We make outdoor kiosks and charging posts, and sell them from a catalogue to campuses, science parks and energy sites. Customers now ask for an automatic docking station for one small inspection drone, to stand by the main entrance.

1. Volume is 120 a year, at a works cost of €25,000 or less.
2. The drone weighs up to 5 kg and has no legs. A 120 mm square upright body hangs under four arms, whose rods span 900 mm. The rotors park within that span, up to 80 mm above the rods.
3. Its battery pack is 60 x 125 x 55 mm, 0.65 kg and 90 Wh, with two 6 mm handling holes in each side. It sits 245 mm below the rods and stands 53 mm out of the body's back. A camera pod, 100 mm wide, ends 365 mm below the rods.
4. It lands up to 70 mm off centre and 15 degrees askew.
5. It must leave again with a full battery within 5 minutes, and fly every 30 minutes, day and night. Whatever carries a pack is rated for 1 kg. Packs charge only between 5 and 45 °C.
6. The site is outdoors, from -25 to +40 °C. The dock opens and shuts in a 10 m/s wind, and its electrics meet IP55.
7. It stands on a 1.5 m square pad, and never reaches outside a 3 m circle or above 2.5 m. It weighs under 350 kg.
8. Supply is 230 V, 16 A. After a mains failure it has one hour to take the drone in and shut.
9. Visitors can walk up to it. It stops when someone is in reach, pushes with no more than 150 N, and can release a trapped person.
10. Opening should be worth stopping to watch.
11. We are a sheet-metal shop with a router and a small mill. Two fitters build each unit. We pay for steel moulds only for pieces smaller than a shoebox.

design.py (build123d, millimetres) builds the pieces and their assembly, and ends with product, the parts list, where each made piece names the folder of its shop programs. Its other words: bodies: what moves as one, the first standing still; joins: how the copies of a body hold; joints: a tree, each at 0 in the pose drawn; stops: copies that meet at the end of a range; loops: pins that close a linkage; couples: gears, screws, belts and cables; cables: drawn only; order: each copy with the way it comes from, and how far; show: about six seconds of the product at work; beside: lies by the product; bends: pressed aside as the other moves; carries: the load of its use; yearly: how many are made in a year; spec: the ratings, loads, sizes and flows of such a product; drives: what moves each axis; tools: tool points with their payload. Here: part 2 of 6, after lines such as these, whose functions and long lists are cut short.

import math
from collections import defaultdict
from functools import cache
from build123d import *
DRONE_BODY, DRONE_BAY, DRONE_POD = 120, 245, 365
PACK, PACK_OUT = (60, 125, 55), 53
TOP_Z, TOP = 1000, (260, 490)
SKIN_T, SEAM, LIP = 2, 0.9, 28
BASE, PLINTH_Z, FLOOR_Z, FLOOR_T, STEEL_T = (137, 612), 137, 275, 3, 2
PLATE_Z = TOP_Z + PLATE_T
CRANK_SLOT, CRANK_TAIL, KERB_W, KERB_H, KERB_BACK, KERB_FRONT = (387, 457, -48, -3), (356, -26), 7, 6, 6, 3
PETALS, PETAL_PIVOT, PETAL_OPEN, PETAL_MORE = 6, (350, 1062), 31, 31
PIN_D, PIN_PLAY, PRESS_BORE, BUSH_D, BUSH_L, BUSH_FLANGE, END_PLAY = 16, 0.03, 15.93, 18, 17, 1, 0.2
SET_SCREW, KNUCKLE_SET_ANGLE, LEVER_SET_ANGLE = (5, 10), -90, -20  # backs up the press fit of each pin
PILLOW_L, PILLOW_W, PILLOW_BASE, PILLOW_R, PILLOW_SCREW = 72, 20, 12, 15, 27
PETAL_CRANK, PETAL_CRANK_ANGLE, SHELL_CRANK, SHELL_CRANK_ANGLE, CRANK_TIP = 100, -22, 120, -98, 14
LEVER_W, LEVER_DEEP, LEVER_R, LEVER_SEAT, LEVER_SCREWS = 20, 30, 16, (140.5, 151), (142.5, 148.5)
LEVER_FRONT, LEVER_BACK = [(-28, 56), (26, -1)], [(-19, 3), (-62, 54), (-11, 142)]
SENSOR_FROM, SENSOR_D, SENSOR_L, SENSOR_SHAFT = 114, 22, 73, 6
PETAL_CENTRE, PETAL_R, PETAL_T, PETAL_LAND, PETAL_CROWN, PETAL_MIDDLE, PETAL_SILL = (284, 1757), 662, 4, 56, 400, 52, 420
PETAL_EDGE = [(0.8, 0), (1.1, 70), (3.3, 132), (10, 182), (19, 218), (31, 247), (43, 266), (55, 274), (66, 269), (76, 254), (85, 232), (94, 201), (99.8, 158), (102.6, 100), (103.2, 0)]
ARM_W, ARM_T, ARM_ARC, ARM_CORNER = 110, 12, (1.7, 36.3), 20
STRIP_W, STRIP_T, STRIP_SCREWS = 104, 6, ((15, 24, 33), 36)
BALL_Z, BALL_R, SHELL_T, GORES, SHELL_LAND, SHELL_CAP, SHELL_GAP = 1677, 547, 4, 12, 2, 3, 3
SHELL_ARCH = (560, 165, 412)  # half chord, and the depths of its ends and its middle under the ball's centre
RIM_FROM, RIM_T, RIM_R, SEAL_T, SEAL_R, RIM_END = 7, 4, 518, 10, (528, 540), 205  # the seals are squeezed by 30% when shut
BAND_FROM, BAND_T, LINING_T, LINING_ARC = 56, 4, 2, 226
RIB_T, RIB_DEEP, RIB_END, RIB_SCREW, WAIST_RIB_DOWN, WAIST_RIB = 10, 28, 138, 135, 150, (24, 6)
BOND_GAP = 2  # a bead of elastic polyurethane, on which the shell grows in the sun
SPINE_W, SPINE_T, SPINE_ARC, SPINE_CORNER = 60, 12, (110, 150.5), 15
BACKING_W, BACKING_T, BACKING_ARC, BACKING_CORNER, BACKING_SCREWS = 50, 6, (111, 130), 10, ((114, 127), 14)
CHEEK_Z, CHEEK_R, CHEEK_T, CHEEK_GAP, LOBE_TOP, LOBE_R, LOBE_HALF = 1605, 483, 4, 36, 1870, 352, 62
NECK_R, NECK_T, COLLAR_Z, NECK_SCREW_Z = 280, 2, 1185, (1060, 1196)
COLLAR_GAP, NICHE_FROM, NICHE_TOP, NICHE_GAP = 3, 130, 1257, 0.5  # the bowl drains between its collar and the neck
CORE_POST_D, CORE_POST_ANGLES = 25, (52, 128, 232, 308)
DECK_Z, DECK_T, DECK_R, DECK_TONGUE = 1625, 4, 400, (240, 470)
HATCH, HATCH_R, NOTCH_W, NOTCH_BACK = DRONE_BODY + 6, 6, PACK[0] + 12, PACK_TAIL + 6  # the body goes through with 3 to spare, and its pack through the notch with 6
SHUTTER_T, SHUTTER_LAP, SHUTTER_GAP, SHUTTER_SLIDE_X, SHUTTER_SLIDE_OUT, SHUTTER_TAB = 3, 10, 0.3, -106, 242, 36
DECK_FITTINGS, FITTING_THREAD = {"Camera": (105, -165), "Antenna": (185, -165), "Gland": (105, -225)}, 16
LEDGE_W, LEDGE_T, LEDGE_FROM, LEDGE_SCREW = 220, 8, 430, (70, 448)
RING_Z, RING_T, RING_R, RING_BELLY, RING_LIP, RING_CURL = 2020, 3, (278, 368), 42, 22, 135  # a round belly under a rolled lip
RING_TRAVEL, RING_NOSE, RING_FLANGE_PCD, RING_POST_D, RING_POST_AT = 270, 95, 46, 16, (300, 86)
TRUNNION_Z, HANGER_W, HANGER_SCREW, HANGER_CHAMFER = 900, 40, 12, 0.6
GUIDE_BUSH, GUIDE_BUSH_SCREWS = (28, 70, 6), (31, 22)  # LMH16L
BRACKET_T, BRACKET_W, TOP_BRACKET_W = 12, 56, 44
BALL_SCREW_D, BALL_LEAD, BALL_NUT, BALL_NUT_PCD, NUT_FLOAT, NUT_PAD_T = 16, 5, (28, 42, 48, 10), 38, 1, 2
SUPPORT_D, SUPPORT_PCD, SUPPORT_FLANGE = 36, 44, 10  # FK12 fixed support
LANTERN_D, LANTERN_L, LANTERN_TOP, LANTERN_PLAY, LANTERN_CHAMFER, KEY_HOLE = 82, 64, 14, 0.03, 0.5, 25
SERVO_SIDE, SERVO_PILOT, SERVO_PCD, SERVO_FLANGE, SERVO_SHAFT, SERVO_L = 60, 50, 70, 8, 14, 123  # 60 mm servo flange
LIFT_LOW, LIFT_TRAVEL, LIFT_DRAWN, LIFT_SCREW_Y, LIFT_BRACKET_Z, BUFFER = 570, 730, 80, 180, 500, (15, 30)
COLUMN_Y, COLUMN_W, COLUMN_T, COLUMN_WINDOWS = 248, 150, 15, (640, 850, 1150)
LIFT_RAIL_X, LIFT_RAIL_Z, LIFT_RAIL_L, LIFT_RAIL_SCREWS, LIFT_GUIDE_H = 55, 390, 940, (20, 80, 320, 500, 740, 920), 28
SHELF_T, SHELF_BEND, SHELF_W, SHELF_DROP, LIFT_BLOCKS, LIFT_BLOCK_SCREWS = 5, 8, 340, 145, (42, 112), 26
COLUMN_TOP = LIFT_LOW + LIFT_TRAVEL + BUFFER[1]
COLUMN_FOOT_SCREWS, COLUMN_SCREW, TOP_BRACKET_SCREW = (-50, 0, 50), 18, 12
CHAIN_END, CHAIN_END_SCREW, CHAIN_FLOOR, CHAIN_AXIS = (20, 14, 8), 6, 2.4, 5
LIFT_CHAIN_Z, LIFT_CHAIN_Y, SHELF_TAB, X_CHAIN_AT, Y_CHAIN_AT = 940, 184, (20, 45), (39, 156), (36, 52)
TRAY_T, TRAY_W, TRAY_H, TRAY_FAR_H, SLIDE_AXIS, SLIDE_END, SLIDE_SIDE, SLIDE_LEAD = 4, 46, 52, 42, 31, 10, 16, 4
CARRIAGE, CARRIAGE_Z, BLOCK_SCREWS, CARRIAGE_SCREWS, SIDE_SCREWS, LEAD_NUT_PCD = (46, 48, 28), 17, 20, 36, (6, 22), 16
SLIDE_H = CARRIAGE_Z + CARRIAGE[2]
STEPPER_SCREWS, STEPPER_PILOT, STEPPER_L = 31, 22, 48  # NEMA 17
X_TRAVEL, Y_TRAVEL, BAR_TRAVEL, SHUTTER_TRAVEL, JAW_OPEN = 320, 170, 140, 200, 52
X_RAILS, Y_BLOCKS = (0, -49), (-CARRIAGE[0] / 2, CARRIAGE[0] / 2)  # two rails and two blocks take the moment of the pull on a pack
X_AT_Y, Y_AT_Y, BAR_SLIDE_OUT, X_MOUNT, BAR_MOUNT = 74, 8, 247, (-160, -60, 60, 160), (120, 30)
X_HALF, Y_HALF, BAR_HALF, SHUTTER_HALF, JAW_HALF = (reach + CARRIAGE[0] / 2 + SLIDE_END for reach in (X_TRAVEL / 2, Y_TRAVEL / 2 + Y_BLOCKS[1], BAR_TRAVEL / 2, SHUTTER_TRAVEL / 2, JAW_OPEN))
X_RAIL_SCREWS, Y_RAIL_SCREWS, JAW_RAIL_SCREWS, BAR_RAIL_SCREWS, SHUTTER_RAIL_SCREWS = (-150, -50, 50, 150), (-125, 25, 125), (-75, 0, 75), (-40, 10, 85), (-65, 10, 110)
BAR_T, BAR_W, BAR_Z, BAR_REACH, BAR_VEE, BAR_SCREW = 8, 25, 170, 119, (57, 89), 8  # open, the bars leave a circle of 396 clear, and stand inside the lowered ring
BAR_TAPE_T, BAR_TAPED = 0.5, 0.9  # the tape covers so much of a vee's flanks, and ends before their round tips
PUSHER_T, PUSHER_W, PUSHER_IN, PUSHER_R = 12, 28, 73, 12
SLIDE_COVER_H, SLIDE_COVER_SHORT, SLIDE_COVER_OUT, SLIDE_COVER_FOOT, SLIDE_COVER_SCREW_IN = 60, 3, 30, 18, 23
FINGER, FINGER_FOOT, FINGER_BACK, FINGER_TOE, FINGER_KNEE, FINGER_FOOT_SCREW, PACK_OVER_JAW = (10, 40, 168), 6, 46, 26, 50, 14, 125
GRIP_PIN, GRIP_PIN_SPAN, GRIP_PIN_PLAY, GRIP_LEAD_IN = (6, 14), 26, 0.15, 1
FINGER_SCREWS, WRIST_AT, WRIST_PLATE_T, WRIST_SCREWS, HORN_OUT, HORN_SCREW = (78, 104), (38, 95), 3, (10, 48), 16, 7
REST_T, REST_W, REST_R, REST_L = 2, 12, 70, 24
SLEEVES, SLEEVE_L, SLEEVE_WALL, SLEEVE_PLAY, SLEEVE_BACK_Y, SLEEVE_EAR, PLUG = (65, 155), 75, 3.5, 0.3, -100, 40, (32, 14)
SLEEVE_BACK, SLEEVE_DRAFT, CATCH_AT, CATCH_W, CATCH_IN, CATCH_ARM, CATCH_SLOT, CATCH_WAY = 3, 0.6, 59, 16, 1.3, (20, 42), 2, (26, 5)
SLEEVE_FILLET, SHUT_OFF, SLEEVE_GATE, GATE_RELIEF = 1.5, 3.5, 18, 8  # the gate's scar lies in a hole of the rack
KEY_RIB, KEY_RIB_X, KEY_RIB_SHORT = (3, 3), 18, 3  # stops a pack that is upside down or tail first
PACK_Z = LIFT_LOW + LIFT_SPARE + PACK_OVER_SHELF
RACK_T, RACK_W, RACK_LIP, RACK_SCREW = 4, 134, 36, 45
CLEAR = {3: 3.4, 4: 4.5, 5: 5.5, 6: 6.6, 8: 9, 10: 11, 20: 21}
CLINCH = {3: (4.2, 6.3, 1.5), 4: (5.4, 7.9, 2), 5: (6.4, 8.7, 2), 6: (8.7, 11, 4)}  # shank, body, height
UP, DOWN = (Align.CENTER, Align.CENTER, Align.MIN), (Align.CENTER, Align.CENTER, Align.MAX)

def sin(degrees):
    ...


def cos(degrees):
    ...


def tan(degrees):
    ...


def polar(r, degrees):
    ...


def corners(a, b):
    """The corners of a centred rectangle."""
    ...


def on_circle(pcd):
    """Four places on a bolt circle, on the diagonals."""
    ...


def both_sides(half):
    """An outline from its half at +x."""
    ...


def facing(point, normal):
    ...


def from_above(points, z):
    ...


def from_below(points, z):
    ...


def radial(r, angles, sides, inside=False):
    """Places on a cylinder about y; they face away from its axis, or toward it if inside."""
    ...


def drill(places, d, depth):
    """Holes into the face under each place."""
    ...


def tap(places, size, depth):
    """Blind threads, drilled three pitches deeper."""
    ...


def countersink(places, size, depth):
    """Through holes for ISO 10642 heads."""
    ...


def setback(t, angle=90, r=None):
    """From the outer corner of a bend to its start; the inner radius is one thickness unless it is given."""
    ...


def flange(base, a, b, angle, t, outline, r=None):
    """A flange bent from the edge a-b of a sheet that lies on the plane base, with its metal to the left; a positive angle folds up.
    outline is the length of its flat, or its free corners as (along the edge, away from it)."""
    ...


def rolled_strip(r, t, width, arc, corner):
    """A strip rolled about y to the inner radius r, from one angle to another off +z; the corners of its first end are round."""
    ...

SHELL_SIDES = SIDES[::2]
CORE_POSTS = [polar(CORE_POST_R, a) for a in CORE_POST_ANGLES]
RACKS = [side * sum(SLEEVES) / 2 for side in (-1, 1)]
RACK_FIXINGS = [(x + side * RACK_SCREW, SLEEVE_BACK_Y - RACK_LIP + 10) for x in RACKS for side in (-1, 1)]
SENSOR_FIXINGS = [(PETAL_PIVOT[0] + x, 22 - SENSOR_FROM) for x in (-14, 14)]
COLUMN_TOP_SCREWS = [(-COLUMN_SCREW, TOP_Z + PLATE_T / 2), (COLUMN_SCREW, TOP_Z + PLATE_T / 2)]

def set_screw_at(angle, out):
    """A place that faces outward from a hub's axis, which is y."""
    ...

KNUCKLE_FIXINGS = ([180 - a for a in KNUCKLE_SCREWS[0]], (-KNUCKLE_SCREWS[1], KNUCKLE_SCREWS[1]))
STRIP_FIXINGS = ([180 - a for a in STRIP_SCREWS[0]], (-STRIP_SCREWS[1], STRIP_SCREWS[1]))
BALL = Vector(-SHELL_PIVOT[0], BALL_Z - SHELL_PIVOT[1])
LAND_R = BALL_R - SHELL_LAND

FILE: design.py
@cache
def make_shell_lever():
    """A goose neck that reaches over the petal's root to the shell's spine, with a crank below; drawn with the ball shut."""
    tip = Vector(*polar(SHELL_CRANK, SHELL_CRANK_ANGLE))
    side = Vector(*polar(CRANK_TIP, SHELL_CRANK_ANGLE + 90))
    spot = lambda r, angle: BALL + Vector(*polar(r, 90 - angle))
    with BuildPart() as lever:
        with BuildSketch(Plane.XZ) as outline:
            with BuildLine():
                RadiusArc(spot(LAND_R, LEVER_SEAT[0]), spot(LAND_R, LEVER_SEAT[1]), LAND_R)
                FilletPolyline(spot(LAND_R, LEVER_SEAT[1]), *LEVER_FRONT, tip + side, radius=LEVER_R)
                ThreePointArc(tip + side, tip * (1 + CRANK_TIP / SHELL_CRANK), tip - side)
                FilletPolyline(tip - side, *LEVER_BACK, spot(LAND_R - LEVER_DEEP, LEVER_SEAT[0]), spot(LAND_R, LEVER_SEAT[0]), radius=LEVER_R)
            make_face()
            fillet(outline.vertices().sort_by_distance(spot(LAND_R, LEVER_SEAT[1]))[0], 8)
        extrude(amount=LEVER_W / 2, dir=(0, 1, 0), both=True)
        drill([facing((0, LEVER_W / 2, 0), (0, 1, 0))], PRESS_BORE, LEVER_W)
        drill([set_screw_at(LEVER_SET_ANGLE, 26)], SET_SCREW[0], 26)
        drill([facing((tip.X, LEVER_W / 2, tip.Y), (0, 1, 0))], 8, LEVER_W)
        tap([Pos(BALL.X, 0, BALL.Y) * p for p in radial(LAND_R, LEVER_SCREWS, (0,))], 8, 20)
    return lever.part


@cache
def make_hanger():
    """Carries one trunnion of an actuator; its bore is on z, and y is up."""
    height = TOP_Z - TRUNNION_Z
    with BuildPart() as hanger:
        with BuildSketch():
            with Locations((0, height)):
                Rectangle(HANGER_W, height + HANGER_W / 2, align=(Align.CENTER, Align.MAX))
            Circle(BUSH_D / 2, mode=Mode.SUBTRACT)
        extrude(amount=PILLOW_W / 2, both=True)
        chamfer(hanger.edges().filter_by(GeomType.CIRCLE).sort_by(Axis.Z)[-1], HANGER_CHAMFER)
        tap([facing((x, height, 0), (0, 1, 0)) for x in (-HANGER_SCREW, HANGER_SCREW)], 6, 17)
    return hanger.part


@cache
def make_sensor_bracket():
    height, heel = PETAL_PIVOT[1] - PLATE_Z, setback(STEEL_T)
    with BuildPart() as bracket:
        with BuildSketch():
            with Locations((0, heel)):
                Rectangle(44, 28, align=(Align.CENTER, Align.MIN))
            with Locations(*[(x - PETAL_PIVOT[0], y + SENSOR_FROM) for x, y in SENSOR_FIXINGS]):
                Circle(CLEAR[5] / 2, mode=Mode.SUBTRACT)
        extrude(amount=STEEL_T)
        add(flange(Plane.XY, (-22, heel), (22, heel), 90, STEEL_T, [(32, height + 10 - heel), (12, height + 10 - heel)]))
        drill([facing((0, STEEL_T, height), (0, 1, 0))], 10.5, STEEL_T)
    return bracket.part


# ---------------------------------------------------------------- petals


def barrel_radius(y, inset=0):
    """A petal's radius at y from its middle line: a straight land, then a crown."""
    return PETAL_R - PETAL_CROWN + math.sqrt((PETAL_CROWN - inset) ** 2 - max(abs(y) - PETAL_LAND, 0) ** 2)


def barrel(inset, half):
    edge = barrel_radius(half, inset)
    with BuildPart() as body:
        with BuildSketch():
            with BuildLine():
                RadiusArc((edge, -half), (PETAL_R - inset, -PETAL_LAND), inset - PETAL_CROWN)
                Line((PETAL_R - inset, -PETAL_LAND), (PETAL_R - inset, PETAL_LAND))
                RadiusArc((PETAL_R - inset, PETAL_LAND), (edge, half), inset - PETAL_CROWN)
                Polyline((edge, half), (0, half), (0, -half), (edge, -half))
            make_face()
        revolve(axis=Axis.Y)
    return body.part


def petal_outline():
    """Seen square to the petal's middle; the root is at +x."""
    half = [(barrel_radius(y) * sin(PETAL_MIDDLE - angle), y) for angle, y in PETAL_EDGE]
    with BuildSketch() as outline:
        with BuildLine():
            Spline(*half, *[(x, -y) for x, y in half[-2:0:-1]], periodic=True)
        make_face()
    return outline.sketch


PETAL_TURN = Rot(0, 180 - PETAL_MIDDLE, 0)


@cache
def make_petal():
    with BuildPart() as petal:
        add(barrel(0, 310))
        add(barrel(PETAL_T, 320), mode=Mode.SUBTRACT)
        extrude(petal_outline(), PETAL_R + 10, dir=(0, 0, 1), mode=Mode.INTERSECT)  # rim cut along one axis
        split(bisect_by=Plane.XY.offset(PETAL_SILL))  # root and tip end in one plane, on which it is held for trimming
        for fixings in (KNUCKLE_FIXINGS, STRIP_FIXINGS):  # oversize holes let the sheet grow in the sun
            drill([PETAL_TURN.inverse() * p for p in radial(PETAL_R, *fixings)], CLEAR[8], PETAL_T + 1)
    return petal.part


ARM_SWEEP = (180 - ARM_ARC[1], 180 - ARM_ARC[0])


@cache
def make_arm():
    with BuildPart() as arm:
        add(rolled_strip(PETAL_R, ARM_T, ARM_W, ARM_SWEEP, ARM_CORNER))
        drill(radial(PETAL_R, *KNUCKLE_FIXINGS, inside=True), CLEAR[6], ARM_T + 1)
        tap(radial(PETAL_R, *STRIP_FIXINGS, inside=True), 5, 7.3)
    return arm.part


STRIP_R = PETAL_R - PETAL_T - STRIP_T


@cache
def make_petal_strip():
    """Clamps the petal to its arm from inside."""
    with BuildPart() as strip:
        add(rolled_strip(STRIP_R, STRIP_T, STRIP_W, ARM_SWEEP, ARM_CORNER))
        drill(radial(STRIP_R, *KNUCKLE_FIXINGS, inside=True), CLEAR[6], STRIP_T + 1)
        drill(radial(STRIP_R, *STRIP_FIXINGS, inside=True), CLEAR[5], STRIP_T + 1)
    return strip.part


# ---------------------------------------------------------------- ball

BACKING_FIXINGS = (BACKING_SCREWS[0], (-BACKING_SCREWS[1], BACKING_SCREWS[1]))
BACKING_R = LAND_R - SHELL_T - BACKING_T


@cache
def gored_ball(inset):
    """The half of the ball at +x: gores that are flat across, a narrow land for the spine, and a small flat at each pole."""
    r = BALL_R - inset
    with BuildPart() as ball:
        with Locations((-20, 0, 0)):
            Box(2 * r, 2.2 * r, 2 * (r - SHELL_CAP), align=(Align.MIN, Align.CENTER, Align.CENTER))
        for k in range(GORES):
            Cylinder(r, 3 * r, rotation=(90, (k + 0.5) * 180 / GORES - 90, 0), mode=Mode.INTERSECT)
        Cylinder(r - SHELL_LAND, 3 * r, rotation=(90, 0, 0), mode=Mode.INTERSECT)
    return ball.part


def shell_arch():
    """What is cut from the bottom of a shell, seen along x."""
    half, ends, middle = SHELL_ARCH
    with BuildSketch(Plane.YZ) as arch:
        with BuildLine():
            ThreePointArc((-half, -ends), (0, -middle), (half, -ends))
            Polyline((half, -ends), (half, -half), (-half, -half), (-half, -ends))
        make_face()
    return arch.sketch


@cache
def make_shell():
    with BuildPart() as shell:
        add(gored_ball(0))
        add(gored_ball(SHELL_T), mode=Mode.SUBTRACT)
        split(bisect_by=Plane.YZ.offset(SHELL_GAP))
        extrude(shell_arch(), BALL_R, dir=(1, 0, 0), mode=Mode.SUBTRACT)
        drill([*radial(LAND_R, *BACKING_FIXINGS), *radial(LAND_R, (RIB_SCREW,), (0,))], CLEAR[6], SHELL_T + 1)
    return shell.part


def rim_band(outer, inner, t):
    """An arch in the xy plane that ends RIM_END under the ball's centre; outer holds its two half axes."""
    with BuildPart() as band:
        with BuildSketch():
            Ellipse(*outer)
            Circle(inner, mode=Mode.SUBTRACT)
            split(bisect_by=Plane.XZ.offset(RIM_END), keep=Keep.BOTTOM)
        extrude(amount=t, dir=(0, 0, 1))
    return band.part


@cache
def make_shell_rim():
    """Front arch of the welded frame that is bonded into a shell; it carries the seal. Its flat crown seats on the shell's pole, and sets the bond's gap."""
    r, half_gore = BALL_R - SHELL_T, 90 / GORES
    with BuildPart() as rim:
        add(rim_band((r / cos(half_gore) - (RIM_FROM + RIM_T) * tan(half_gore) - BOND_GAP, r - BOND_GAP), RIM_R, RIM_T))
        split(bisect_by=Plane.XZ.offset(SHELL_CAP + 0.1 - r), keep=Keep.TOP)
    return rim.part


BAND_R = math.sqrt((BALL_R - SHELL_T) ** 2 - (BAND_FROM + BAND_T) ** 2) - BOND_GAP
RIB_R = LAND_R - SHELL_T - BOND_GAP


@cache
def make_shell_band():
    """The frame's second arch; it stands on the back edge of the lining."""
    with BuildPart() as band:
        with BuildSketch():
            Circle(BAND_R - SHELL_LAND)
            Circle(RIM_R + LINING_T, mode=Mode.SUBTRACT)
            split(bisect_by=Plane.XZ.offset(RIM_END), keep=Keep.BOTTOM)
        extrude(amount=BAND_T, dir=(0, 0, 1))
    return band.part


@cache
def make_rim_lining():
    """A rolled strip that closes rim and band into one smooth channel; its ends stay open, and drain."""
    with BuildPart() as lining:
        with BuildSketch(Plane.XZ.rotated((0, 0, 90 - LINING_ARC / 2))):
            with Locations((RIM_R, 0)):
                Rectangle(LINING_T, BAND_FROM + BAND_T - RIM_FROM - RIM_T, align=(Align.MIN, Align.MIN))
        revolve(axis=Axis.Z, revolution_arc=LINING_ARC)
    return lining.part


@cache
def make_shell_rib():
    """Runs from the band's crown over the backing; its foot is screwed to the spine through the shell."""
    spot = lambda r, angle: polar(r, 90 - angle)
    crown = lambda r: (BAND_FROM + BAND_T, math.sqrt(r * r - (BAND_FROM + BAND_T) ** 2))
    inner, foot, step, edge = RIB_R - RIB_DEEP, LAND_R - SHELL_T, BACKING_ARC[0] - 0.1, BACKING_ARC[1] + 0.1
    with BuildPart() as rib:
        with BuildSketch():
            with BuildLine():
                ThreePointArc(crown(RIB_R), spot(RIB_R, 60), spot(RIB_R, step))
                Line(spot(RIB_R, step), spot(BACKING_R, step))
                RadiusArc(spot(BACKING_R, step), spot(BACKING_R, edge), BACKING_R)
                Line(spot(BACKING_R, edge), spot(foot, edge))
                RadiusArc(spot(foot, edge), spot(foot, RIB_END), foot)
                Line(spot(foot, RIB_END), spot(inner, RIB_END))
                ThreePointArc(spot(inner, RIB_END), spot(inner, 60), crown(inner))
                Line(crown(inner), crown(RIB_R))
            make_face()
        extrude(amount=RIB_T / 2, dir=(0, 0, 1), both=True)
        tap([facing((*spot(foot, RIB_SCREW), 0), (*spot(1, RIB_SCREW), 0))], 5, 15.5)
    return rib.part


@cache
def make_waist_rib():
    """A level strut from the rib to the band's end, against a side wind; it stands clear of the shell."""
    width, t = WAIST_RIB
    r = math.sqrt(RIB_R**2 - (WAIST_RIB_DOWN + t / 2) ** 2) - 1
    with BuildPart() as rib:
        with BuildSketch():
            Circle(r)
            Circle(r - width, mode=Mode.SUBTRACT)
            with Locations((BAND_FROM + BAND_T, RIB_T / 2)):
                Rectangle(r, r, align=(Align.MIN, Align.MIN), mode=Mode.INTERSECT)
        extrude(amount=t / 2, both=True)
    return rib.part


@cache
def make_shell_seal():
    """Soft EPDM foam that gives at 2.5 kPa, so that 65 N shut the ball."""
    return rim_band((SEAL_R[1], SEAL_R[1] - 1), SEAL_R[0], SEAL_T)


@cache
def make_spine():
    with BuildPart() as spine:
        add(rolled_strip(LAND_R, SPINE_T, SPINE_W, SPINE_ARC, SPINE_CORNER))
        drill(radial(LAND_R, *BACKING_FIXINGS, inside=True), 5, SPINE_T + 1)
        countersink(radial(LAND_R + SPINE_T, LEVER_SCREWS, (0,)), 8, SPINE_T + 1)
        countersink(radial(LAND_R + SPINE_T, (RIB_SCREW,), (0,)), 5, SPINE_T + 1)
    return spine.part


@cache
def make_shell_backing():
    with BuildPart() as backing:
        add(rolled_strip(BACKING_R, BACKING_T, BACKING_W, BACKING_ARC, BACKING_CORNER))
        drill(radial(BACKING_R, *BACKING_FIXINGS, inside=True), CLEAR[5], BACKING_T + 1)
    return backing.part


# ---------------------------------------------------------------- core


COLLAR_R = NECK_R + COLLAR_GAP + CHEEK_T


def round_neck(r, z, angles=CORE_POST_ANGLES[:2]):
    return [facing((*polar(r, a), z), (*polar(1, a), 0)) for a in angles]


def bowl(inset, drop=0):
    """The ball of the cheeks about their centre, with the collar that sits over the neck."""
    r, collar, low = CHEEK_R - inset, COLLAR_R - inset, COLLAR_Z - CHEEK_Z - drop
    throat = (collar, -math.sqrt(r * r - collar * collar))
    with BuildPart() as body:
        with BuildSketch(Plane.XZ) as profile:
            with BuildLine():
                Polyline((0, r), (0, low), (collar, low), throat)
                ThreePointArc(throat, (r, 0), (0, r))
            make_face()
            fillet(profile.vertices().sort_by_distance((*throat, 0))[0], 8 + inset)
        revolve(axis=Axis.Z)
    return body.part


def lobe_edge():
    """Top edge of a cheek seen from the front: (end, shoulder, crown) on one side."""
    crown = (0, LOBE_TOP - CHEEK_Z)
    shoulder = (LOBE_R * sin(LOBE_HALF), crown[1] - LOBE_R * (1 - cos(LOBE_HALF)))
    return (shoulder[0] + LOBE_R * cos(LOBE_HALF), shoulder[1] - LOBE_R * sin(LOBE_HALF)), shoulder, crown


def cheek_outline():
    end, shoulder, crown = lobe_edge()
    with BuildSketch(Plane.XZ.offset(-CHEEK_GAP)) as outline:
        with BuildLine():
            Polyline((0, -CHEEK_R), (end[0], -CHEEK_R), end, shoulder)
            RadiusArc(shoulder, crown, -LOBE_R)
            mirror(about=Plane.YZ)
        make_face()
    return outline.sketch


@cache
def make_cheek():
    """Half of the red bowl, with its raised lobe; it bulges toward +y."""
    with BuildPart() as cheek:
        add(bowl(0))
        add(bowl(CHEEK_T, 1), mode=Mode.SUBTRACT)
        extrude(cheek_outline(), CHEEK_R, dir=(0, 1, 0), mode=Mode.INTERSECT)
        drill(round_neck(COLLAR_R, NECK_SCREW_Z[1] - CHEEK_Z), CLEAR[8], CHEEK_T + 1)
    return cheek.part


LEDGE_FIXINGS = [(side * LEDGE_SCREW[0], LEDGE_SCREW[1]) for side in (-1, 1)]


@cache
def make_cheek_ledge():
    """Cemented into a cheek and screwed to the deck, so that the cheek comes off."""
    with BuildPart() as ledge:
        with BuildSketch():
            Circle(math.sqrt((CHEEK_R - CHEEK_T) ** 2 - (DECK_Z + LEDGE_T - CHEEK_Z) ** 2) - 0.15)
            with Locations((0, LEDGE_FROM)):
                Rectangle(LEDGE_W, CHEEK_R, align=(Align.CENTER, Align.MIN), mode=Mode.INTERSECT)
        extrude(amount=LEDGE_T)
        drill(from_above(LEDGE_FIXINGS, LEDGE_T), CLEAR[8], LEDGE_T)
    return ledge.part


NECK_END, NECK_SEAM, NECK_TOP = math.degrees(math.asin(CHEEK_GAP / NECK_R)), 0.1, DECK_Z - DECK_T


@cache
def make_neck():
    """Half of the drum that keeps the weather from the handler's well; its ends are notched for the shells' levers."""
    with BuildPart() as neck:
        for end, low in ((NECK_END, 0), (NECK_SEAM, NICHE_TOP - NECK_T - PLATE_Z)):
            with BuildSketch(Plane.XZ.rotated((0, 0, end))):
                with Locations((NECK_R, low)):
                    Rectangle(NECK_T, NECK_TOP - PLATE_Z - low, align=(Align.MAX, Align.MIN))
            revolve(axis=Axis.Z, revolution_arc=180 - 2 * end)
        drill([p for z in NECK_SCREW_Z for p in round_neck(NECK_R, z - PLATE_Z)], CLEAR[5], NECK_T + 1)
    return neck.part


@cache
def make_niche_roof():
    """Roof and back of the niche in which a shell's lever swings; the roof's top is z = 0."""
    under, heel = Plane.XY.offset(-NECK_T), NICHE_FROM + setback(NECK_T)
    with BuildPart() as roof:
        with BuildSketch(under):
            Circle(NECK_R - NECK_T - NICHE_GAP)
            with Locations((heel, 0)):
                Rectangle(NECK_R, 2 * CHEEK_GAP, align=(Align.MIN, Align.CENTER), mode=Mode.INTERSECT)
        extrude(amount=NECK_T)
        add(flange(under, (heel, CHEEK_GAP), (heel, -CHEEK_GAP), -90, NECK_T, NICHE_TOP - PLATE_Z - setback(NECK_T)))
    return roof.part


@cache
def make_niche_wall():
    with BuildPart() as wall:
        Box(math.sqrt((NECK_R - NECK_T) ** 2 - (CHEEK_GAP + NECK_T) ** 2) - NICHE_FROM - NICHE_GAP, NICHE_TOP - PLATE_Z, NECK_T, align=(Align.MIN, Align.MIN, Align.CENTER))
    return wall.part


def pillar(d, length, sizes):
    """Round bar with a blind thread in each end."""
    with BuildPart() as bar:
        Cylinder(d / 2, length, align=UP)
        tap([Rot(180, 0, 0)], sizes[0], 2.5 * sizes[0])
        tap([Pos(0, 0, length)], sizes[1], 2.5 * sizes[1])
    return bar.part


@cache
def make_core_post():
    with BuildPart() as post:
        add(pillar(CORE_POST_D, DECK_Z - DECK_T - PLATE_Z, (8, 6)))
        tap([facing((CORE_POST_D / 2, 0, z - PLATE_Z), (1, 0, 0)) for z in NECK_SCREW_Z], 5, 16)
    return post.part


@cache
def make_ring_post():
    """Slides through a bush in the deck."""
    with BuildPart() as post:
        Cylinder(RING_POST_D / 2, RING_Z - DECK_Z + DECK_T + GUIDE_BUSH[2], align=DOWN)
        tap([Pos()], 6, 15)
    return post.part


RING_POSTS = corners(2 * RING_POST_AT[0], 2 * RING_POST_AT[1])
RING_LIFTERS, RING_GUIDES = RING_POSTS[::3], RING_POSTS[1:3]
GUIDE_BUSH_FIXINGS = [(x + a, y + b) for x, y in RING_GUIDES for a, b in corners(*GUIDE_BUSH_SCREWS)]
LIFTER_D, LIFTER_FIXINGS = 32, [(x + a, y + b) for x, y in RING_LIFTERS for a, b in on_circle(RING_FLANGE_PCD)]
BAR_SLIDES = [side * Pos(BAR_SLIDE_OUT, 0, 0) for side in SHELL_SIDES]
SHUTTER_SLIDE = Pos(SHUTTER_SLIDE_X, -SHUTTER_SLIDE_OUT, 0) * Rot(0, 0, -90)
DECK_SLIDES = [*((at, BAR_HALF) for at in BAR_SLIDES), (SHUTTER_SLIDE, SHUTTER_HALF)]
PUSHER_Y = (CARRIAGE[1] + PUSHER_T) / 2

def cover_fixings(half):
    return [(side * (half - SLIDE_COVER_SCREW_IN), 5.5 - SLIDE_COVER_OUT - SLIDE_COVER_FOOT) for side in (-1, 1)]


def hatch_outline(more=0):
    """A square for the drone's body, with a notch at the back for its pack; the shoulders beside the notch take the pull on the pack."""
    half, notch = HATCH / 2 + more, NOTCH_W / 2 + more
    with BuildSketch() as outline:
        Polygon(*both_sides([(half, -half), (half, half), (notch, half), (notch, NOTCH_BACK + more)]), align=None)
        is_shoulder = lambda v: math.dist((abs(v.X), v.Y), (notch, half)) < 0.01
        outer = outline.vertices().filter_by(is_shoulder, reverse=True)
        fillet(outer, HATCH_R + more)
        fillet(outline.vertices().filter_by(is_shoulder), KERB_W + 2 - more)
    return outline.sketch


@cache
def make_deck():
    """Lid of the neck: the drone's body and pack go down through its hatch, and its two tongues carry the cheeks."""
    with BuildPart() as deck:
        with BuildSketch():
            Circle(DECK_TONGUE[1])
            Rectangle(DECK_TONGUE[0], 2 * CHEEK_R, mode=Mode.INTERSECT)
            Circle(DECK_R)
            add(hatch_outline(), mode=Mode.SUBTRACT)
            for places, d in ((CORE_POSTS, CLEAR[6]), (RING_LIFTERS, LIFTER_D + 0.6), (LIFTER_FIXINGS, CLEAR[5]), (RING_GUIDES, GUIDE_BUSH[0] + 0.6), (DECK_FITTINGS.values(), FITTING_THREAD + 0.5)):
                with Locations(*places):
                    Circle(d / 2, mode=Mode.SUBTRACT)
        extrude(amount=-DECK_T)
        drill([side * p for side in SHELL_SIDES for p in from_above(LEDGE_FIXINGS, 0)], CLINCH[5][0], DECK_T)
        drill([*from_above(GUIDE_BUSH_FIXINGS, 0), *(at * p for at, half in DECK_SLIDES for p in from_above(cover_fixings(half), 0))], 4, DECK_T)
        countersink([at * p for at, _ in DECK_SLIDES for p in from_below(corners(*BAR_MOUNT), -DECK_T)], 4, DECK_T)
    return deck.part


@cache
def make_hatch_kerb():
    with BuildPart() as kerb:
        with BuildSketch():
            add(hatch_outline(KERB_W))
            add(hatch_outline(), mode=Mode.SUBTRACT)
        extrude(amount=KERB_H)
    return kerb.part


SHUTTER_Z, SHUTTER_TAB_AT = KERB_H + SHUTTER_GAP, (SHUTTER_SLIDE_X + CARRIAGE[1] / 2, SHUTTER_TRAVEL / 2 - SHUTTER_SLIDE_OUT)
SHUTTER_FIXINGS = [facing((SHUTTER_TAB_AT[0] + SHUTTER_T, SHUTTER_TAB_AT[1], CARRIAGE_Z + z - SHUTTER_Z), (1, 0, 0)) for z in SIDE_SCREWS]


@cache
def make_shutter():
    """Laps over the kerb of hatch and notch unless a drone hangs in them; its tab is screwed to a carriage."""
    half, heel = HATCH / 2 + SHUTTER_LAP, SHUTTER_TAB_AT[0] + setback(SHUTTER_T)
    near, far = SHUTTER_TAB_AT[1] + SHUTTER_TAB / 2, SHUTTER_TAB_AT[1] - SHUTTER_TAB / 2
    notch, back = NOTCH_W / 2 + SHUTTER_LAP, NOTCH_BACK + SHUTTER_LAP
    with BuildPart() as shutter:
        with BuildSketch() as outline:
            Polygon((heel, far), (heel + SHUTTER_TAB, far), (half, -half), (half, half), (notch, back), (-notch, back), (heel, half), align=None)
            fillet(outline.vertices().filter_by(lambda v: v.Y > near), 12)
        extrude(amount=SHUTTER_T)
        add(flange(Plane.XY, (heel, near), (heel, far), 90, SHUTTER_T, SLIDE_H - SHUTTER_Z - setback(SHUTTER_T)))
        drill(SHUTTER_FIXINGS, CLEAR[4], SHUTTER_T)
    return shutter.part


def slide_cover(tray_half):
    """Roofs a slide on the deck; its open side lets the carriage's arm out."""
    bend, half = setback(SKIN_T), tray_half - SLIDE_COVER_SHORT
    heel = SKIN_T - SLIDE_COVER_OUT - bend
    wall = Plane((0, SKIN_T - SLIDE_COVER_OUT, 0), x_dir=(1, 0, 0), z_dir=(0, -1, 0))
    with BuildPart() as cover:
        with BuildSketch():
            Polygon(*both_sides([(tray_half - SLIDE_COVER_SCREW_IN + 6, -SLIDE_COVER_OUT - SLIDE_COVER_FOOT), (half, heel - 2), (half, heel)]), align=None)
            with Locations(*cover_fixings(tray_half)):
                Circle(CLEAR[4] / 2, mode=Mode.SUBTRACT)
        extrude(amount=SKIN_T)
        add(flange(Plane.XY, (half, heel), (-half, heel), 90, SKIN_T, SLIDE_COVER_H - 2 * bend))
        add(flange(wall, (half, SLIDE_COVER_H - bend), (-half, SLIDE_COVER_H - bend), -90, SKIN_T, SLIDE_COVER_OUT + TRAY_W / 2 - bend))
    return cover.part


@cache
def make_slide_cover():
    return slide_cover(BAR_HALF)


@cache
def make_shutter_cover():
    return slide_cover(SHUTTER_HALF)


BELLY_CENTRE, LIP_CENTRE = (RING_R[1] - RING_BELLY, RING_BELLY), (RING_R[1] - RING_LIP, RING_BELLY)


def ring_line(inset):
    """The landing ring's section as (r, z), so far in from its outside: a flat foot, the belly, and the lip."""
    with BuildLine() as line:
        Line((RING_R[0], inset), (BELLY_CENTRE[0], inset))
        CenterArc(BELLY_CENTRE, RING_BELLY - inset, -90, 90)
        CenterArc(LIP_CENTRE, RING_LIP - inset, 0, RING_CURL)
    return line.wire()


@cache
def make_landing_ring():
    """Its crown is smooth and level all round, so that the drone's rods slide on it wherever the bars push them."""
    outside, inside = ring_line(0), ring_line(RING_T)
    with BuildPart() as ring:
        with BuildSketch(Plane.XZ):
            with BuildLine():
                add([outside, inside])
                for end in (0, 1):
                    Line(outside @ end, inside @ end)
            make_face()
        revolve(axis=Axis.Z)
        drill(from_above(RING_POSTS, RING_T), CLEAR[6], RING_T + 1)
    return ring.part


# ---------------------------------------------------------------- lift


def support_seat():
    """Holes for an FK12 support, in the plate being built."""
    drill([Pos(0, 0, BRACKET_T)], SUPPORT_D + 0.3, BRACKET_T)
    drill(from_above(on_circle(SUPPORT_PCD), BRACKET_T), CLEAR[4], BRACKET_T)


KEY_HOLE_DOWN = 33


@cache
def make_lantern():
    """Centres the motor on the screw's support; the cross hole takes the coupling's key."""
    with BuildPart() as lantern:
        Cylinder(LANTERN_D / 2, LANTERN_L, align=DOWN)
        drill([Pos()], SUPPORT_D + LANTERN_PLAY, LANTERN_L)
        drill(from_below([(0, 0)], -LANTERN_L), SERVO_PILOT + LANTERN_PLAY, LANTERN_L - LANTERN_TOP)
        chamfer(lantern.edges().filter_by(GeomType.CIRCLE).filter_by(lambda e: abs(e.arc_center.Z + LANTERN_L / 2) > LANTERN_L / 2 - 1), LANTERN_CHAMFER)
        tap(from_above(on_circle(SUPPORT_PCD), 0), 4, 9.5)
        tap(from_below(on_circle(SERVO_PCD), -LANTERN_L), 5, 12)
        drill([facing((-LANTERN_D / 2, 0, -KEY_HOLE_DOWN), (-1, 0, 0))], KEY_HOLE, LANTERN_D / 2 - 15)
    return lantern.part


SHELF_BACK = COLUMN_Y - LIFT_GUIDE_H
BUFFER_OUT = (SHELF_BACK - SHELF_T / 2 - LIFT_SCREW_Y, SHELF_BACK - LIFT_SCREW_Y - 3 * SHELF_T - 1)  # lower and upper, from the screw
BRACKET_SCREWS = [(x, LIFT_BRACKET_Z + BRACKET_T / 2) for x in (-COLUMN_SCREW, COLUMN_SCREW)]
TOP_BRACKET_FIXINGS = [(COLUMN_Y + COLUMN_T / 2 - LIFT_SCREW_Y, y) for y in (-TOP_BRACKET_SCREW, TOP_BRACKET_SCREW)]
CHAIN_END_FIXINGS = [(-CHAIN_END_SCREW, 0), (CHAIN_END_SCREW, 0)]
COLUMN_CHAIN_END = Plane((-COLUMN_W / 2, LIFT_CHAIN_Z, -COLUMN_T / 2), x_dir=(0, 1, 0), z_dir=(-1, 0, 0)).location
SHELF_CHAIN_ENDS = [Plane((-COLUMN_W / 2, LIFT_CHAIN_Y, SHELF_TAB[1] - CHAIN_END[0] / 2 - 2), x_dir=(0, 0, 1), z_dir=(-1, 0, 0)).location, Pos(*X_CHAIN_AT)]
X_FIXINGS = [(x, y) for x in X_MOUNT for y in (CARRIAGE_SCREWS / 2, X_RAILS[1] - CARRIAGE_SCREWS / 2)]
LIFT_RAIL_FIXINGS = [(x, LIFT_RAIL_Z + z) for x in (-LIFT_RAIL_X, LIFT_RAIL_X) for z in LIFT_RAIL_SCREWS]
LIFT_BLOCK_PLACES = [(x, -down) for x in (-LIFT_RAIL_X, LIFT_RAIL_X) for down in LIFT_BLOCKS]
LIFT_BLOCK_FIXINGS = [(x + a, z + b) for x, z in LIFT_BLOCK_PLACES for a, b in corners(LIFT_BLOCK_SCREWS, LIFT_BLOCK_SCREWS)]


@cache
def make_column():
    """Drawn with its face on z = 0 and y up; it takes two 15 mm rails."""
    with BuildPart() as column:
        with BuildSketch():
            with Locations((0, FLOOR_Z)):
                Rectangle(COLUMN_W, COLUMN_TOP - FLOOR_Z, align=(Align.CENTER, Align.MIN))
            with Locations(*[(0, z) for z in COLUMN_WINDOWS]):
                SlotOverall(130, 60, rotation=90, mode=Mode.SUBTRACT)
        extrude(amount=-COLUMN_T)
        drill(from_above(LIFT_RAIL_FIXINGS, 0), 4, COLUMN_T)
        drill(from_above(COLUMN_TOP_SCREWS, 0), CLEAR[6], COLUMN_T)
        countersink(from_below(BRACKET_SCREWS, -COLUMN_T), 6, COLUMN_T)
        tap([facing((x, FLOOR_Z, -COLUMN_T / 2), (0, -1, 0)) for x in COLUMN_FOOT_SCREWS], 8, 20)
        tap([facing((y, COLUMN_TOP, -COLUMN_T / 2), (0, 1, 0)) for _, y in TOP_BRACKET_FIXINGS], 6, 14)
        tap([COLUMN_CHAIN_END * Pos(*p) for p in CHAIN_END_FIXINGS], 3, 6)
    return column.part


def lift_bracket(front, back, width, buffer_out):
    """The column lies at +x; the screw's axis is z."""
    with BuildPart() as bracket:
        with BuildSketch() as outline:
            with Locations((back - LIFT_SCREW_Y, 0)):
                Rectangle(back - LIFT_SCREW_Y + front, width, align=(Align.MAX, Align.CENTER))
            fillet(outline.vertices().group_by(Axis.X)[0], 8)
        extrude(amount=BRACKET_T)
        drill([Pos(buffer_out, 0, BRACKET_T)], 4, BRACKET_T)
    return bracket.part


@cache
def make_lower_bracket():
    with BuildPart() as bracket:
        add(lift_bracket(BRACKET_W / 2, COLUMN_Y, BRACKET_W, BUFFER_OUT[0]))
        tap([facing((COLUMN_Y - LIFT_SCREW_Y, y, BRACKET_T / 2), (1, 0, 0)) for y in (-COLUMN_SCREW, COLUMN_SCREW)], 6, 17)
        support_seat()
    return bracket.part


@cache
def make_upper_bracket():
    """Lies on the column's end; its wide holes let it take the screw's line, with the lift at the top, before it is tightened."""
    with BuildPart() as bracket:
        add(lift_bracket(17, COLUMN_Y + COLUMN_T, TOP_BRACKET_W, BUFFER_OUT[1]))
        drill([Pos(0, 0, BRACKET_T)], 22.02, BRACKET_T)  # G7 seat, in which a 6900 bearing floats along the screw
        drill(from_above(TOP_BRACKET_FIXINGS, BRACKET_T), 6 + 2 * NUT_FLOAT + 0.5, BRACKET_T)
    return bracket.part


@cache
def make_nut_pad():
    """Lets the ball nut lean by as much as the shelf's fold is out of square."""
    with BuildPart() as pad:
        with BuildSketch():
            Circle(BALL_NUT[2] / 2)
            Rectangle(BALL_NUT[2] - 8, BALL_NUT[2], mode=Mode.INTERSECT)
            Circle(BALL_NUT[0] / 2 + 0.15, mode=Mode.SUBTRACT)
            with Locations(*on_circle(BALL_NUT_PCD)):
                Circle(CLEAR[5] / 2, mode=Mode.SUBTRACT)
        extrude(amount=NUT_PAD_T)
    return pad.part


@cache
def make_shelf():
    """The lift's carriage; its forked back passes the lower bracket, and the ball nut floats in wide holes. Its top is z = 0."""
    bend = setback(SHELF_T, r=SHELF_BEND)
    under, heel, half = Plane.XY.offset(-SHELF_T), SHELF_BACK - bend, COLUMN_W / 2
    front, rear, drop, fork = X_AT_Y - TRAY_W / 2, X_CHAIN_AT[1] + CHAIN_END[1] / 2 + 1, SHELF_DROP - bend, BRACKET_W / 2 + 4
    crotch = LIFT_LOW - LIFT_BRACKET_Z - BRACKET_T - BUFFER[1] - bend
    tab = [(bend - half, LIFT_CHAIN_Y + side * SHELF_TAB[0] / 2) for side in (1, -1)]
    with BuildPart() as shelf:
        with BuildSketch(under):
            Polygon(*both_sides([(SHELF_W / 2, front), (SHELF_W / 2, rear), (half, rear), (half, heel)]), align=None)
            with Locations((bend - half, LIFT_CHAIN_Y)):
                Rectangle(2 * bend, SHELF_TAB[0] + 2 * SHELF_T, align=(Align.MAX, Align.CENTER), mode=Mode.SUBTRACT)
            with Locations((0, LIFT_SCREW_Y)):
                Circle(BALL_NUT[0] / 2 + NUT_FLOAT, mode=Mode.SUBTRACT)
                with PolarLocations(BALL_NUT_PCD / 2 - NUT_FLOAT, 4, 45):
                    SlotOverall(5 + 4 * NUT_FLOAT, 5 + 2 * NUT_FLOAT, mode=Mode.SUBTRACT)
        extrude(amount=SHELF_T)
        add(flange(under, (half, heel), (-half, heel), -90, SHELF_T, [(2 * half, drop), (half + fork, drop), (half + fork, crotch), (half - fork, crotch), (half - fork, drop), (0, drop)], SHELF_BEND))
        add(flange(under, *tab, 90, SHELF_T, SHELF_TAB[1] + SHELF_T - bend, SHELF_BEND))
        drill([at * Pos(*p) for at in SHELF_CHAIN_ENDS for p in CHAIN_END_FIXINGS], 3, SHELF_T)
        drill(from_above([(x, X_AT_Y - y) for x, y in X_FIXINGS], 0), 4, SHELF_T)
        drill([facing((x, SHELF_BACK, z), (0, 1, 0)) for x, z in LIFT_BLOCK_FIXINGS], CLEAR[4], SHELF_T)
    return shelf.part


# ---------------------------------------------------------------- slides, gripper and centring bars

CARRIAGE_FIXINGS = corners(CARRIAGE_SCREWS, CARRIAGE_SCREWS)
Y_MOUNT = [(Y_AT_Y - X_AT_Y + rail + x, y) for rail in X_RAILS for x, y in CARRIAGE_FIXINGS]
Y_TRAY_CHAIN_ENDS = [Pos(Y_AT_Y - X_CHAIN_AT[1], X_CHAIN_AT[0], 0) * Rot(180, 0, 90), Pos(Y_AT_Y - Y_CHAIN_AT[1], Y_CHAIN_AT[0], TRAY_T)]
JAW_TRAY_CHAIN_END = Pos(Y_CHAIN_AT[0], 0, 0) * Rot(180, 0, 90)


def on_end(x, points, way):
    """Places on an end wall of a tray, about the lead screw's axis."""
    return [facing((x, y, SLIDE_AXIS + z), (way, 0, 0)) for y, z in points]


def tray(half, rail_screws, mounts, mount_hole, rails=(0,), ledge=(), chain_ends=()):
    """Bed of a slide: the motor hangs on one end wall; the other holds the screw's bush and the home switch."""
    flat, side = half - TRAY_T, TRAY_W / 2
    with BuildPart() as bed:
        with BuildSketch():
            with Locations((0, sum(rails) / len(rails))):
                Rectangle(2 * flat, TRAY_W - rails[-1])
            if ledge:
                Polygon(*ledge, align=None)
        extrude(amount=TRAY_T)
        add(flange(Plane.XY, (flat, -side), (flat, side), 90, TRAY_T, TRAY_H - setback(TRAY_T)))
        add(flange(Plane.XY, (-flat, side), (-flat, -side), 90, TRAY_T, TRAY_FAR_H - setback(TRAY_T)))
        drill([*from_above([(x, y) for x in rail_screws for y in rails], TRAY_T), *(at * Pos(*p) for at in chain_ends for p in CHAIN_END_FIXINGS)], 3, TRAY_T)
        drill(from_above(mounts, TRAY_T), mount_hole, TRAY_T)
        drill(on_end(half + TRAY_T, [(0, 0)], 1), STEPPER_PILOT + 0.25, TRAY_T)
        drill(on_end(half + TRAY_T, corners(STEPPER_SCREWS, STEPPER_SCREWS), 1), CLEAR[3], TRAY_T)
        drill(on_end(-half - TRAY_T, [(0, 0)], -1), 9.97, TRAY_T)
        drill(on_end(-half - TRAY_T, [(-SLIDE_SIDE, 0)], -1), 8, TRAY_T)
        drill(on_end(-half - TRAY_T, [(SLIDE_SIDE, 0)], -1), 3, TRAY_T)
    return bed.part


@cache
def make_x_tray():
    return tray(X_HALF, X_RAIL_SCREWS, X_FIXINGS, CLEAR[4], X_RAILS)


@cache
def make_y_tray():
    """The ledge along one side carries its own energy chain, and the end of the one below."""
    near, far, bend = Y_AT_Y - Y_CHAIN_AT[1] + CHAIN_END[0] / 2, Y_AT_Y - X_CHAIN_AT[1] - CHAIN_END[1] / 2, TRAY_T - Y_HALF
    side, edge = TRAY_W / 2, X_CHAIN_AT[0] + CHAIN_END[0] / 2 + 2
    ledge = [(near, side), (near, edge), (far, edge), (far, side + TRAY_T), (bend, side + TRAY_T), (bend, side)]
    return tray(Y_HALF, Y_RAIL_SCREWS, Y_MOUNT, CLEAR[4], ledge=ledge, chain_ends=Y_TRAY_CHAIN_ENDS)


@cache
def make_jaw_tray():
    return tray(JAW_HALF, JAW_RAIL_SCREWS, CARRIAGE_FIXINGS, CLEAR[4], chain_ends=[JAW_TRAY_CHAIN_END])


@cache
def make_bar_tray():
    return tray(BAR_HALF, BAR_RAIL_SCREWS, corners(*BAR_MOUNT), 4)


@cache
def make_shutter_tray():
    return tray(SHUTTER_HALF, SHUTTER_RAIL_SCREWS, corners(*BAR_MOUNT), 4)


CARRIAGE_SEAT, NUT_SLOT, BUMPER_UP = 9, 10.6, 8


def block_screws(blocks):
    return [(at + x, y) for at in blocks for x, y in corners(BLOCK_SCREWS, BLOCK_SCREWS)]


def carriage(blocks):
    """Sits on MGN12H blocks and straddles the lead screw's nut; its load is screwed on over the first block."""
    length, width, height = CARRIAGE[0] * len(blocks), *CARRIAGE[1:]
    axis = SLIDE_AXIS - CARRIAGE_Z
    with BuildPart() as body:
        with BuildSketch():
            RectangleRounded(length, width, 2)
        extrude(amount=height)
        Box(length, NUT_SLOT, axis + NUT_SLOT / 2, align=UP, mode=Mode.SUBTRACT)
        drill(from_above(block_screws(blocks), height), CLEAR[3], height)
        drill(from_above(block_screws(blocks), height), 6.2, height - CARRIAGE_SEAT)
        tap(from_above([(blocks[0] + x, y) for x, y in CARRIAGE_FIXINGS], height), 4, 10)
        tap([facing((length / 2, y, axis), (1, 0, 0)) for y in (-LEAD_NUT_PCD / 2, LEAD_NUT_PCD / 2)], 3, 6)
        tap([facing((length / 2, SLIDE_SIDE, BUMPER_UP), (1, 0, 0))], 3, 6)
    return body.part


@cache
def make_carriage():
    with BuildPart() as body:
        add(carriage((0,)))
        tap([facing((0, CARRIAGE[1] / 2, z), (0, 1, 0)) for z in SIDE_SCREWS], 4, 9.5)
    return body.part


@cache
def make_long_carriage():
    return carriage(Y_BLOCKS)


BAR_FIXINGS = [(x - PUSHER_IN, PUSHER_Y) for x in (-BAR_SCREW, BAR_SCREW)]


def tape_outline():
    """The slippery tape along the face of a vee, seen from above."""
    half, floor, (deep, wide), t = DRONE_BODY / 2 + 0.3, -BAR_REACH, BAR_VEE, BAR_TAPE_T
    flank = math.hypot(deep, wide)
    end = (floor - BAR_TAPED * deep, half + BAR_TAPED * wide)
    side = [(floor, half), end, (end[0] + t * wide / flank, end[1] + t * deep / flank), (floor + t, half + t * (flank - wide) / deep)]
    return [*side, *[(x, -y) for x, y in reversed(side)]]


@cache
def make_pusher():
    """Reaches from a carriage up past the slide's cover to its bar, and leans in at 45 degrees to clear the lowered ring; y is the height over the deck."""
    half, foot, knee = PUSHER_W / 2, CARRIAGE_Z - 2, SLIDE_H - PUSHER_W * tan(22.5)
    with BuildPart() as pusher:
        with BuildSketch() as outline:
            front = [(-half - PUSHER_IN, BAR_Z), (-half - PUSHER_IN, knee + PUSHER_IN), (-half, knee), (-half, foot)]
            back = [(half, foot), (half, SLIDE_H), (half - PUSHER_IN, SLIDE_H + PUSHER_IN), (half - PUSHER_IN, BAR_Z)]
            Polygon(*front, *back, align=None)
            fillet(outline.vertices().filter_by(lambda v: foot + 1 < v.Y < BAR_Z - 1), PUSHER_R)
            fillet(outline.vertices().group_by(Axis.Y)[0], 3)
        extrude(amount=PUSHER_T / 2, both=True)
        drill(from_above([(0, CARRIAGE_Z + z) for z in SIDE_SCREWS], PUSHER_T / 2), CLEAR[4], PUSHER_T)
        tap([facing((x, BAR_Z, 0), (0, 1, 0)) for x, _ in BAR_FIXINGS], 4, 12)
    return pusher.part


@cache
def make_centring_bar():
    """A vee with a flat floor: two of them take the drone's body above its pack, push it to the middle, turn it square, and guide it into the hatch. The origin is over its carriage."""
    half, floor = DRONE_BODY / 2 + 0.3, -BAR_REACH
    mouth, heel = (floor - BAR_VEE[0], half + BAR_VEE[1]), (PUSHER_W / 2 - PUSHER_IN, PUSHER_Y + PUSHER_T)
    side = [(floor, half), mouth, (mouth[0] + BAR_W, mouth[1]), heel]
    with BuildPart() as bar:
        with BuildSketch() as outline:
            Polygon(*reversed(side), *[(x, -y) for x, y in side], align=None)
            fillet(outline.vertices().filter_by(lambda v: abs(v.X - floor) > 0.01), 4)
            Polygon(*tape_outline(), align=None, mode=Mode.SUBTRACT)
            with Locations(*BAR_FIXINGS):
                Circle(CLEAR[4] / 2, mode=Mode.SUBTRACT)
        extrude(amount=BAR_T, dir=(0, 0, 1))
    return bar.part


FINGER_FRONT = FINGER_BACK - FINGER[1] / 2
GRIP_PINS = [(FINGER_BACK + side * GRIP_PIN_SPAN / 2, PACK_OVER_JAW + PACK[2] / 2) for side in (-1, 1)]


@cache
def make_finger():
    """Its two pins enter holes in the pack and hold it level. It is cranked back, so that the jaws' slide stays clear of the lift's screw; y is the height over its carriage."""
    t, width, height = FINGER
    half = CARRIAGE[0] / 2
    with BuildPart() as finger:
        with BuildSketch() as outline:
            Polygon((-half, FINGER_FOOT), (half, FINGER_FOOT), (FINGER_FRONT + width, FINGER_KNEE), (FINGER_FRONT + width, height), (FINGER_FRONT, height), (FINGER_FRONT, FINGER_KNEE), (half / 3, FINGER_TOE), (-half, FINGER_TOE), align=None)
            fillet(outline.vertices().filter_by(lambda v: v.Y > FINGER_FOOT + 1), 5)
        extrude(amount=t / 2, both=True)
        drill(from_above(GRIP_PINS, t / 2), GRIP_PIN[0] - 0.03, t)
        tap([facing((x, FINGER_FOOT, 0), (0, -1, 0)) for x in (-FINGER_FOOT_SCREW, FINGER_FOOT_SCREW)], 5, 11.5)
        tap([facing((FINGER_FRONT, y, 0), (-1, 0, 0)) for y in FINGER_SCREWS], 4, 10)
    return finger.part


FINGER_FOOT_FIXINGS = [(0, -FINGER_FOOT_SCREW), (0, FINGER_FOOT_SCREW)]


@cache
def make_finger_foot():
    with BuildPart() as foot:
        with BuildSketch():
            RectangleRounded(*CARRIAGE[:2], 2)
        extrude(amount=FINGER_FOOT)
        drill(from_above(CARRIAGE_FIXINGS, FINGER_FOOT), CLEAR[4], FINGER_FOOT)
        countersink(from_below(FINGER_FOOT_FIXINGS, 0), 5, FINGER_FOOT)
    return foot.part


WRIST_BODY = (20, 40, 10)  # width and length of the servo, and its shaft from one end
WRIST_MIDDLE = (WRIST_AT[0], WRIST_AT[1] + WRIST_BODY[2] - WRIST_BODY[1] / 2)
WRIST_FIXINGS = [(WRIST_MIDDLE[0] + x, WRIST_MIDDLE[1] + y) for x, y in corners(*WRIST_SCREWS)]
REST_SWING = math.floor(90 + math.degrees(math.asin((PACK_OVER_JAW - WRIST_AT[1]) / math.hypot(REST_R, REST_W / 2)) - math.atan2(REST_W / 2, REST_R)))


@cache
def make_wrist_plate():
    """Holds the servo out beside the drone's body."""
    with BuildPart() as plate:
        with BuildSketch():
            with Locations((-8, WRIST_MIDDLE[1])):
                RectangleRounded(WRIST_MIDDLE[0] + WRIST_BODY[0] / 2 + 12, WRIST_BODY[1] + 22, 4, align=(Align.MIN, Align.CENTER))
            with Locations(WRIST_MIDDLE):
                Rectangle(WRIST_BODY[0] + 0.6, WRIST_BODY[1] + 0.6, mode=Mode.SUBTRACT)
        extrude(amount=WRIST_PLATE_T)
        countersink(from_above([(0, z) for z in FINGER_SCREWS], WRIST_PLATE_T), 4, WRIST_PLATE_T)
        drill(from_above(WRIST_FIXINGS, WRIST_PLATE_T), 3, WRIST_PLATE_T)
    return plate.part


@cache
def make_support_arm():
    """Swings in from the side under the pack's nose, once that is drawn out. Drawn swung away, with its axis on z."""
    heel = setback(REST_T) - REST_R
    with BuildPart() as arm:
        with BuildSketch() as outline:
            with Locations((0, heel)):
                Rectangle(REST_W, HORN_SCREW + 5 - heel, align=(Align.CENTER, Align.MIN))
            fillet(outline.vertices().group_by(Axis.Y)[-1], 5)
            with Locations((0, -HORN_SCREW), (0, HORN_SCREW)):
                Circle(CLEAR[3] / 2, mode=Mode.SUBTRACT)
        extrude(amount=REST_T)
        add(flange(Plane.XY, (-REST_W / 2, heel), (REST_W / 2, heel), 90, REST_T, [(REST_W, REST_L - 3), (REST_W - 3, REST_L), (3, REST_L), (0, REST_L - 3)]))
    return arm.part


# ---------------------------------------------------------------- magazine and electrics

RACK_SLEEVES = [(x - RACKS[1], PACK_Z) for x in SLEEVES]
SLEEVE_FIXINGS = [(x, z + y) for x, z in RACK_SLEEVES for y in (-SLEEVE_EAR, SLEEVE_EAR)]
SLEEVE_ROOM = (PACK[0] + 2 * SLEEVE_PLAY, PACK[2] + 2 * SLEEVE_PLAY)
CATCH_FLOOR = -SLEEVE_ROOM[1] / 2 - (CATCH_AT - SLEEVE_BACK) * tan(SLEEVE_DRAFT)
CATCH_ROOT = CATCH_AT + 6 - CATCH_ARM[1]


def drafted(size, corner, low, high, angle):
    """A rounded block that widens upward at an angle."""
    grow = (high - low) * tan(angle)
    with BuildPart() as body:
        for z, more in ((low, 0), (high, grow)):
            with BuildSketch(Plane.XY.offset(z)):
                RectangleRounded(size[0] + 2 * more, size[1] + 2 * more, corner + more)
        loft(ruled=True)
    return body.part


def sleeve_room():
    """The hollow of a sleeve, round the key rib in its roof."""
    with BuildPart() as room:
        add(drafted(SLEEVE_ROOM, 3, SLEEVE_BACK, SLEEVE_L + 1, SLEEVE_DRAFT))
        fillet(room.faces().sort_by(Axis.Z)[0].edges(), SLEEVE_FILLET)
        with Locations((KEY_RIB_X, SLEEVE_ROOM[1] / 2, 0)):
            add(drafted((KEY_RIB[0], 2 * KEY_RIB[1]), 0.9, SLEEVE_BACK, SLEEVE_L - KEY_RIB_SHORT, -SLEEVE_DRAFT), mode=Mode.SUBTRACT)
    return room.part


def catch_way():
    """The window through which the mould reaches behind the catch; it vents the sleeve too. The three sides on which steel meets steel lean more than its floor."""
    with BuildPart() as way:
        for z in (0, CATCH_AT):
            floor, side = ((CATCH_AT - z) * tan(angle) for angle in (SLEEVE_DRAFT, SHUT_OFF))
            with BuildSketch(Plane.XY.offset(z)):
                with Locations((0, CATCH_FLOOR - floor)):
                    RectangleRounded(CATCH_WAY[0] + 2 * side, CATCH_WAY[1] + side + floor, 0.5, align=(Align.CENTER, Align.MIN))
        loft(ruled=True)
    return way.part


@cache
def make_sleeve():
    """Charging sleeve with its mouth at +z; a springy arm in the floor latches the pack, whose weight deepens the catch."""
    tip = CATCH_IN - PACK[2] / 2
    with BuildPart() as sleeve:
        add(drafted([side + 2 * SLEEVE_WALL for side in SLEEVE_ROOM], 3 + SLEEVE_WALL, 0, SLEEVE_L, -SLEEVE_DRAFT))
        with BuildSketch():
            RectangleRounded(40, 2 * SLEEVE_EAR + 16, 8)
        extrude(amount=SLEEVE_BACK)
        add([sleeve_room(), catch_way()], mode=Mode.SUBTRACT)
        chamfer(sleeve.faces().sort_by(Axis.Z)[-1].inner_wires()[0].edges(), 0.7)
        Box(PLUG[0] + 0.2, PLUG[1] + 0.2, SLEEVE_BACK, align=UP, mode=Mode.SUBTRACT)
        with BuildSketch(Plane.XZ):
            with Locations((0, CATCH_ROOT)):
                Rectangle(CATCH_ARM[0] + 2 * CATCH_SLOT, CATCH_ARM[1] + CATCH_SLOT, align=(Align.CENTER, Align.MIN))
                Rectangle(*CATCH_ARM, align=(Align.CENTER, Align.MIN), mode=Mode.SUBTRACT)
        extrude(amount=SLEEVE_ROOM[1], dir=(0, -1, 0), mode=Mode.SUBTRACT)
        with BuildSketch(Plane.YZ):
            base = CATCH_FLOOR - 0.3
            Polygon((base, CATCH_AT - (tip - base)), (tip, CATCH_AT), (base, CATCH_AT + 5), align=None)
        extrude(amount=CATCH_W / 2, dir=(1, 0, 0), both=True)
        drill(from_above([(0, -SLEEVE_EAR), (0, SLEEVE_EAR)], SLEEVE_BACK), CLEAR[4], SLEEVE_BACK)
    return sleeve.part


@cache
def make_rack():
    """Hangs under the hinge plate and carries two sleeves; its face is z = 0, and y is the height."""
    under, top, low = Plane.XY.offset(-RACK_T), TOP_Z - setback(RACK_T), PACK_Z - SLEEVE_EAR - 10
    with BuildPart() as rack:
        with BuildSketch(under):
            with Locations((0, top)):
                Rectangle(RACK_W, top - low, align=(Align.CENTER, Align.MAX))
            with Locations(*RACK_SLEEVES):
                RectangleRounded(PLUG[0] + 4, PLUG[1] + 4, 2, mode=Mode.SUBTRACT)
                with Locations((0, SLEEVE_GATE)):
                    Circle(GATE_RELIEF / 2, mode=Mode.SUBTRACT)
        extrude(amount=RACK_T)
        add(flange(under, (RACK_W / 2, top), (-RACK_W / 2, top), -90, RACK_T, RACK_LIP - setback(RACK_T)))
        drill(from_above(SLEEVE_FIXINGS, 0), CLINCH[4][0], RACK_T)
        drill([facing((x - RACKS[1], TOP_Z, y - SLEEVE_BACK_Y), (0, 1, 0)) for x, y in RACK_FIXINGS[2:]], CLEAR[6], RACK_T)
    return rack.part
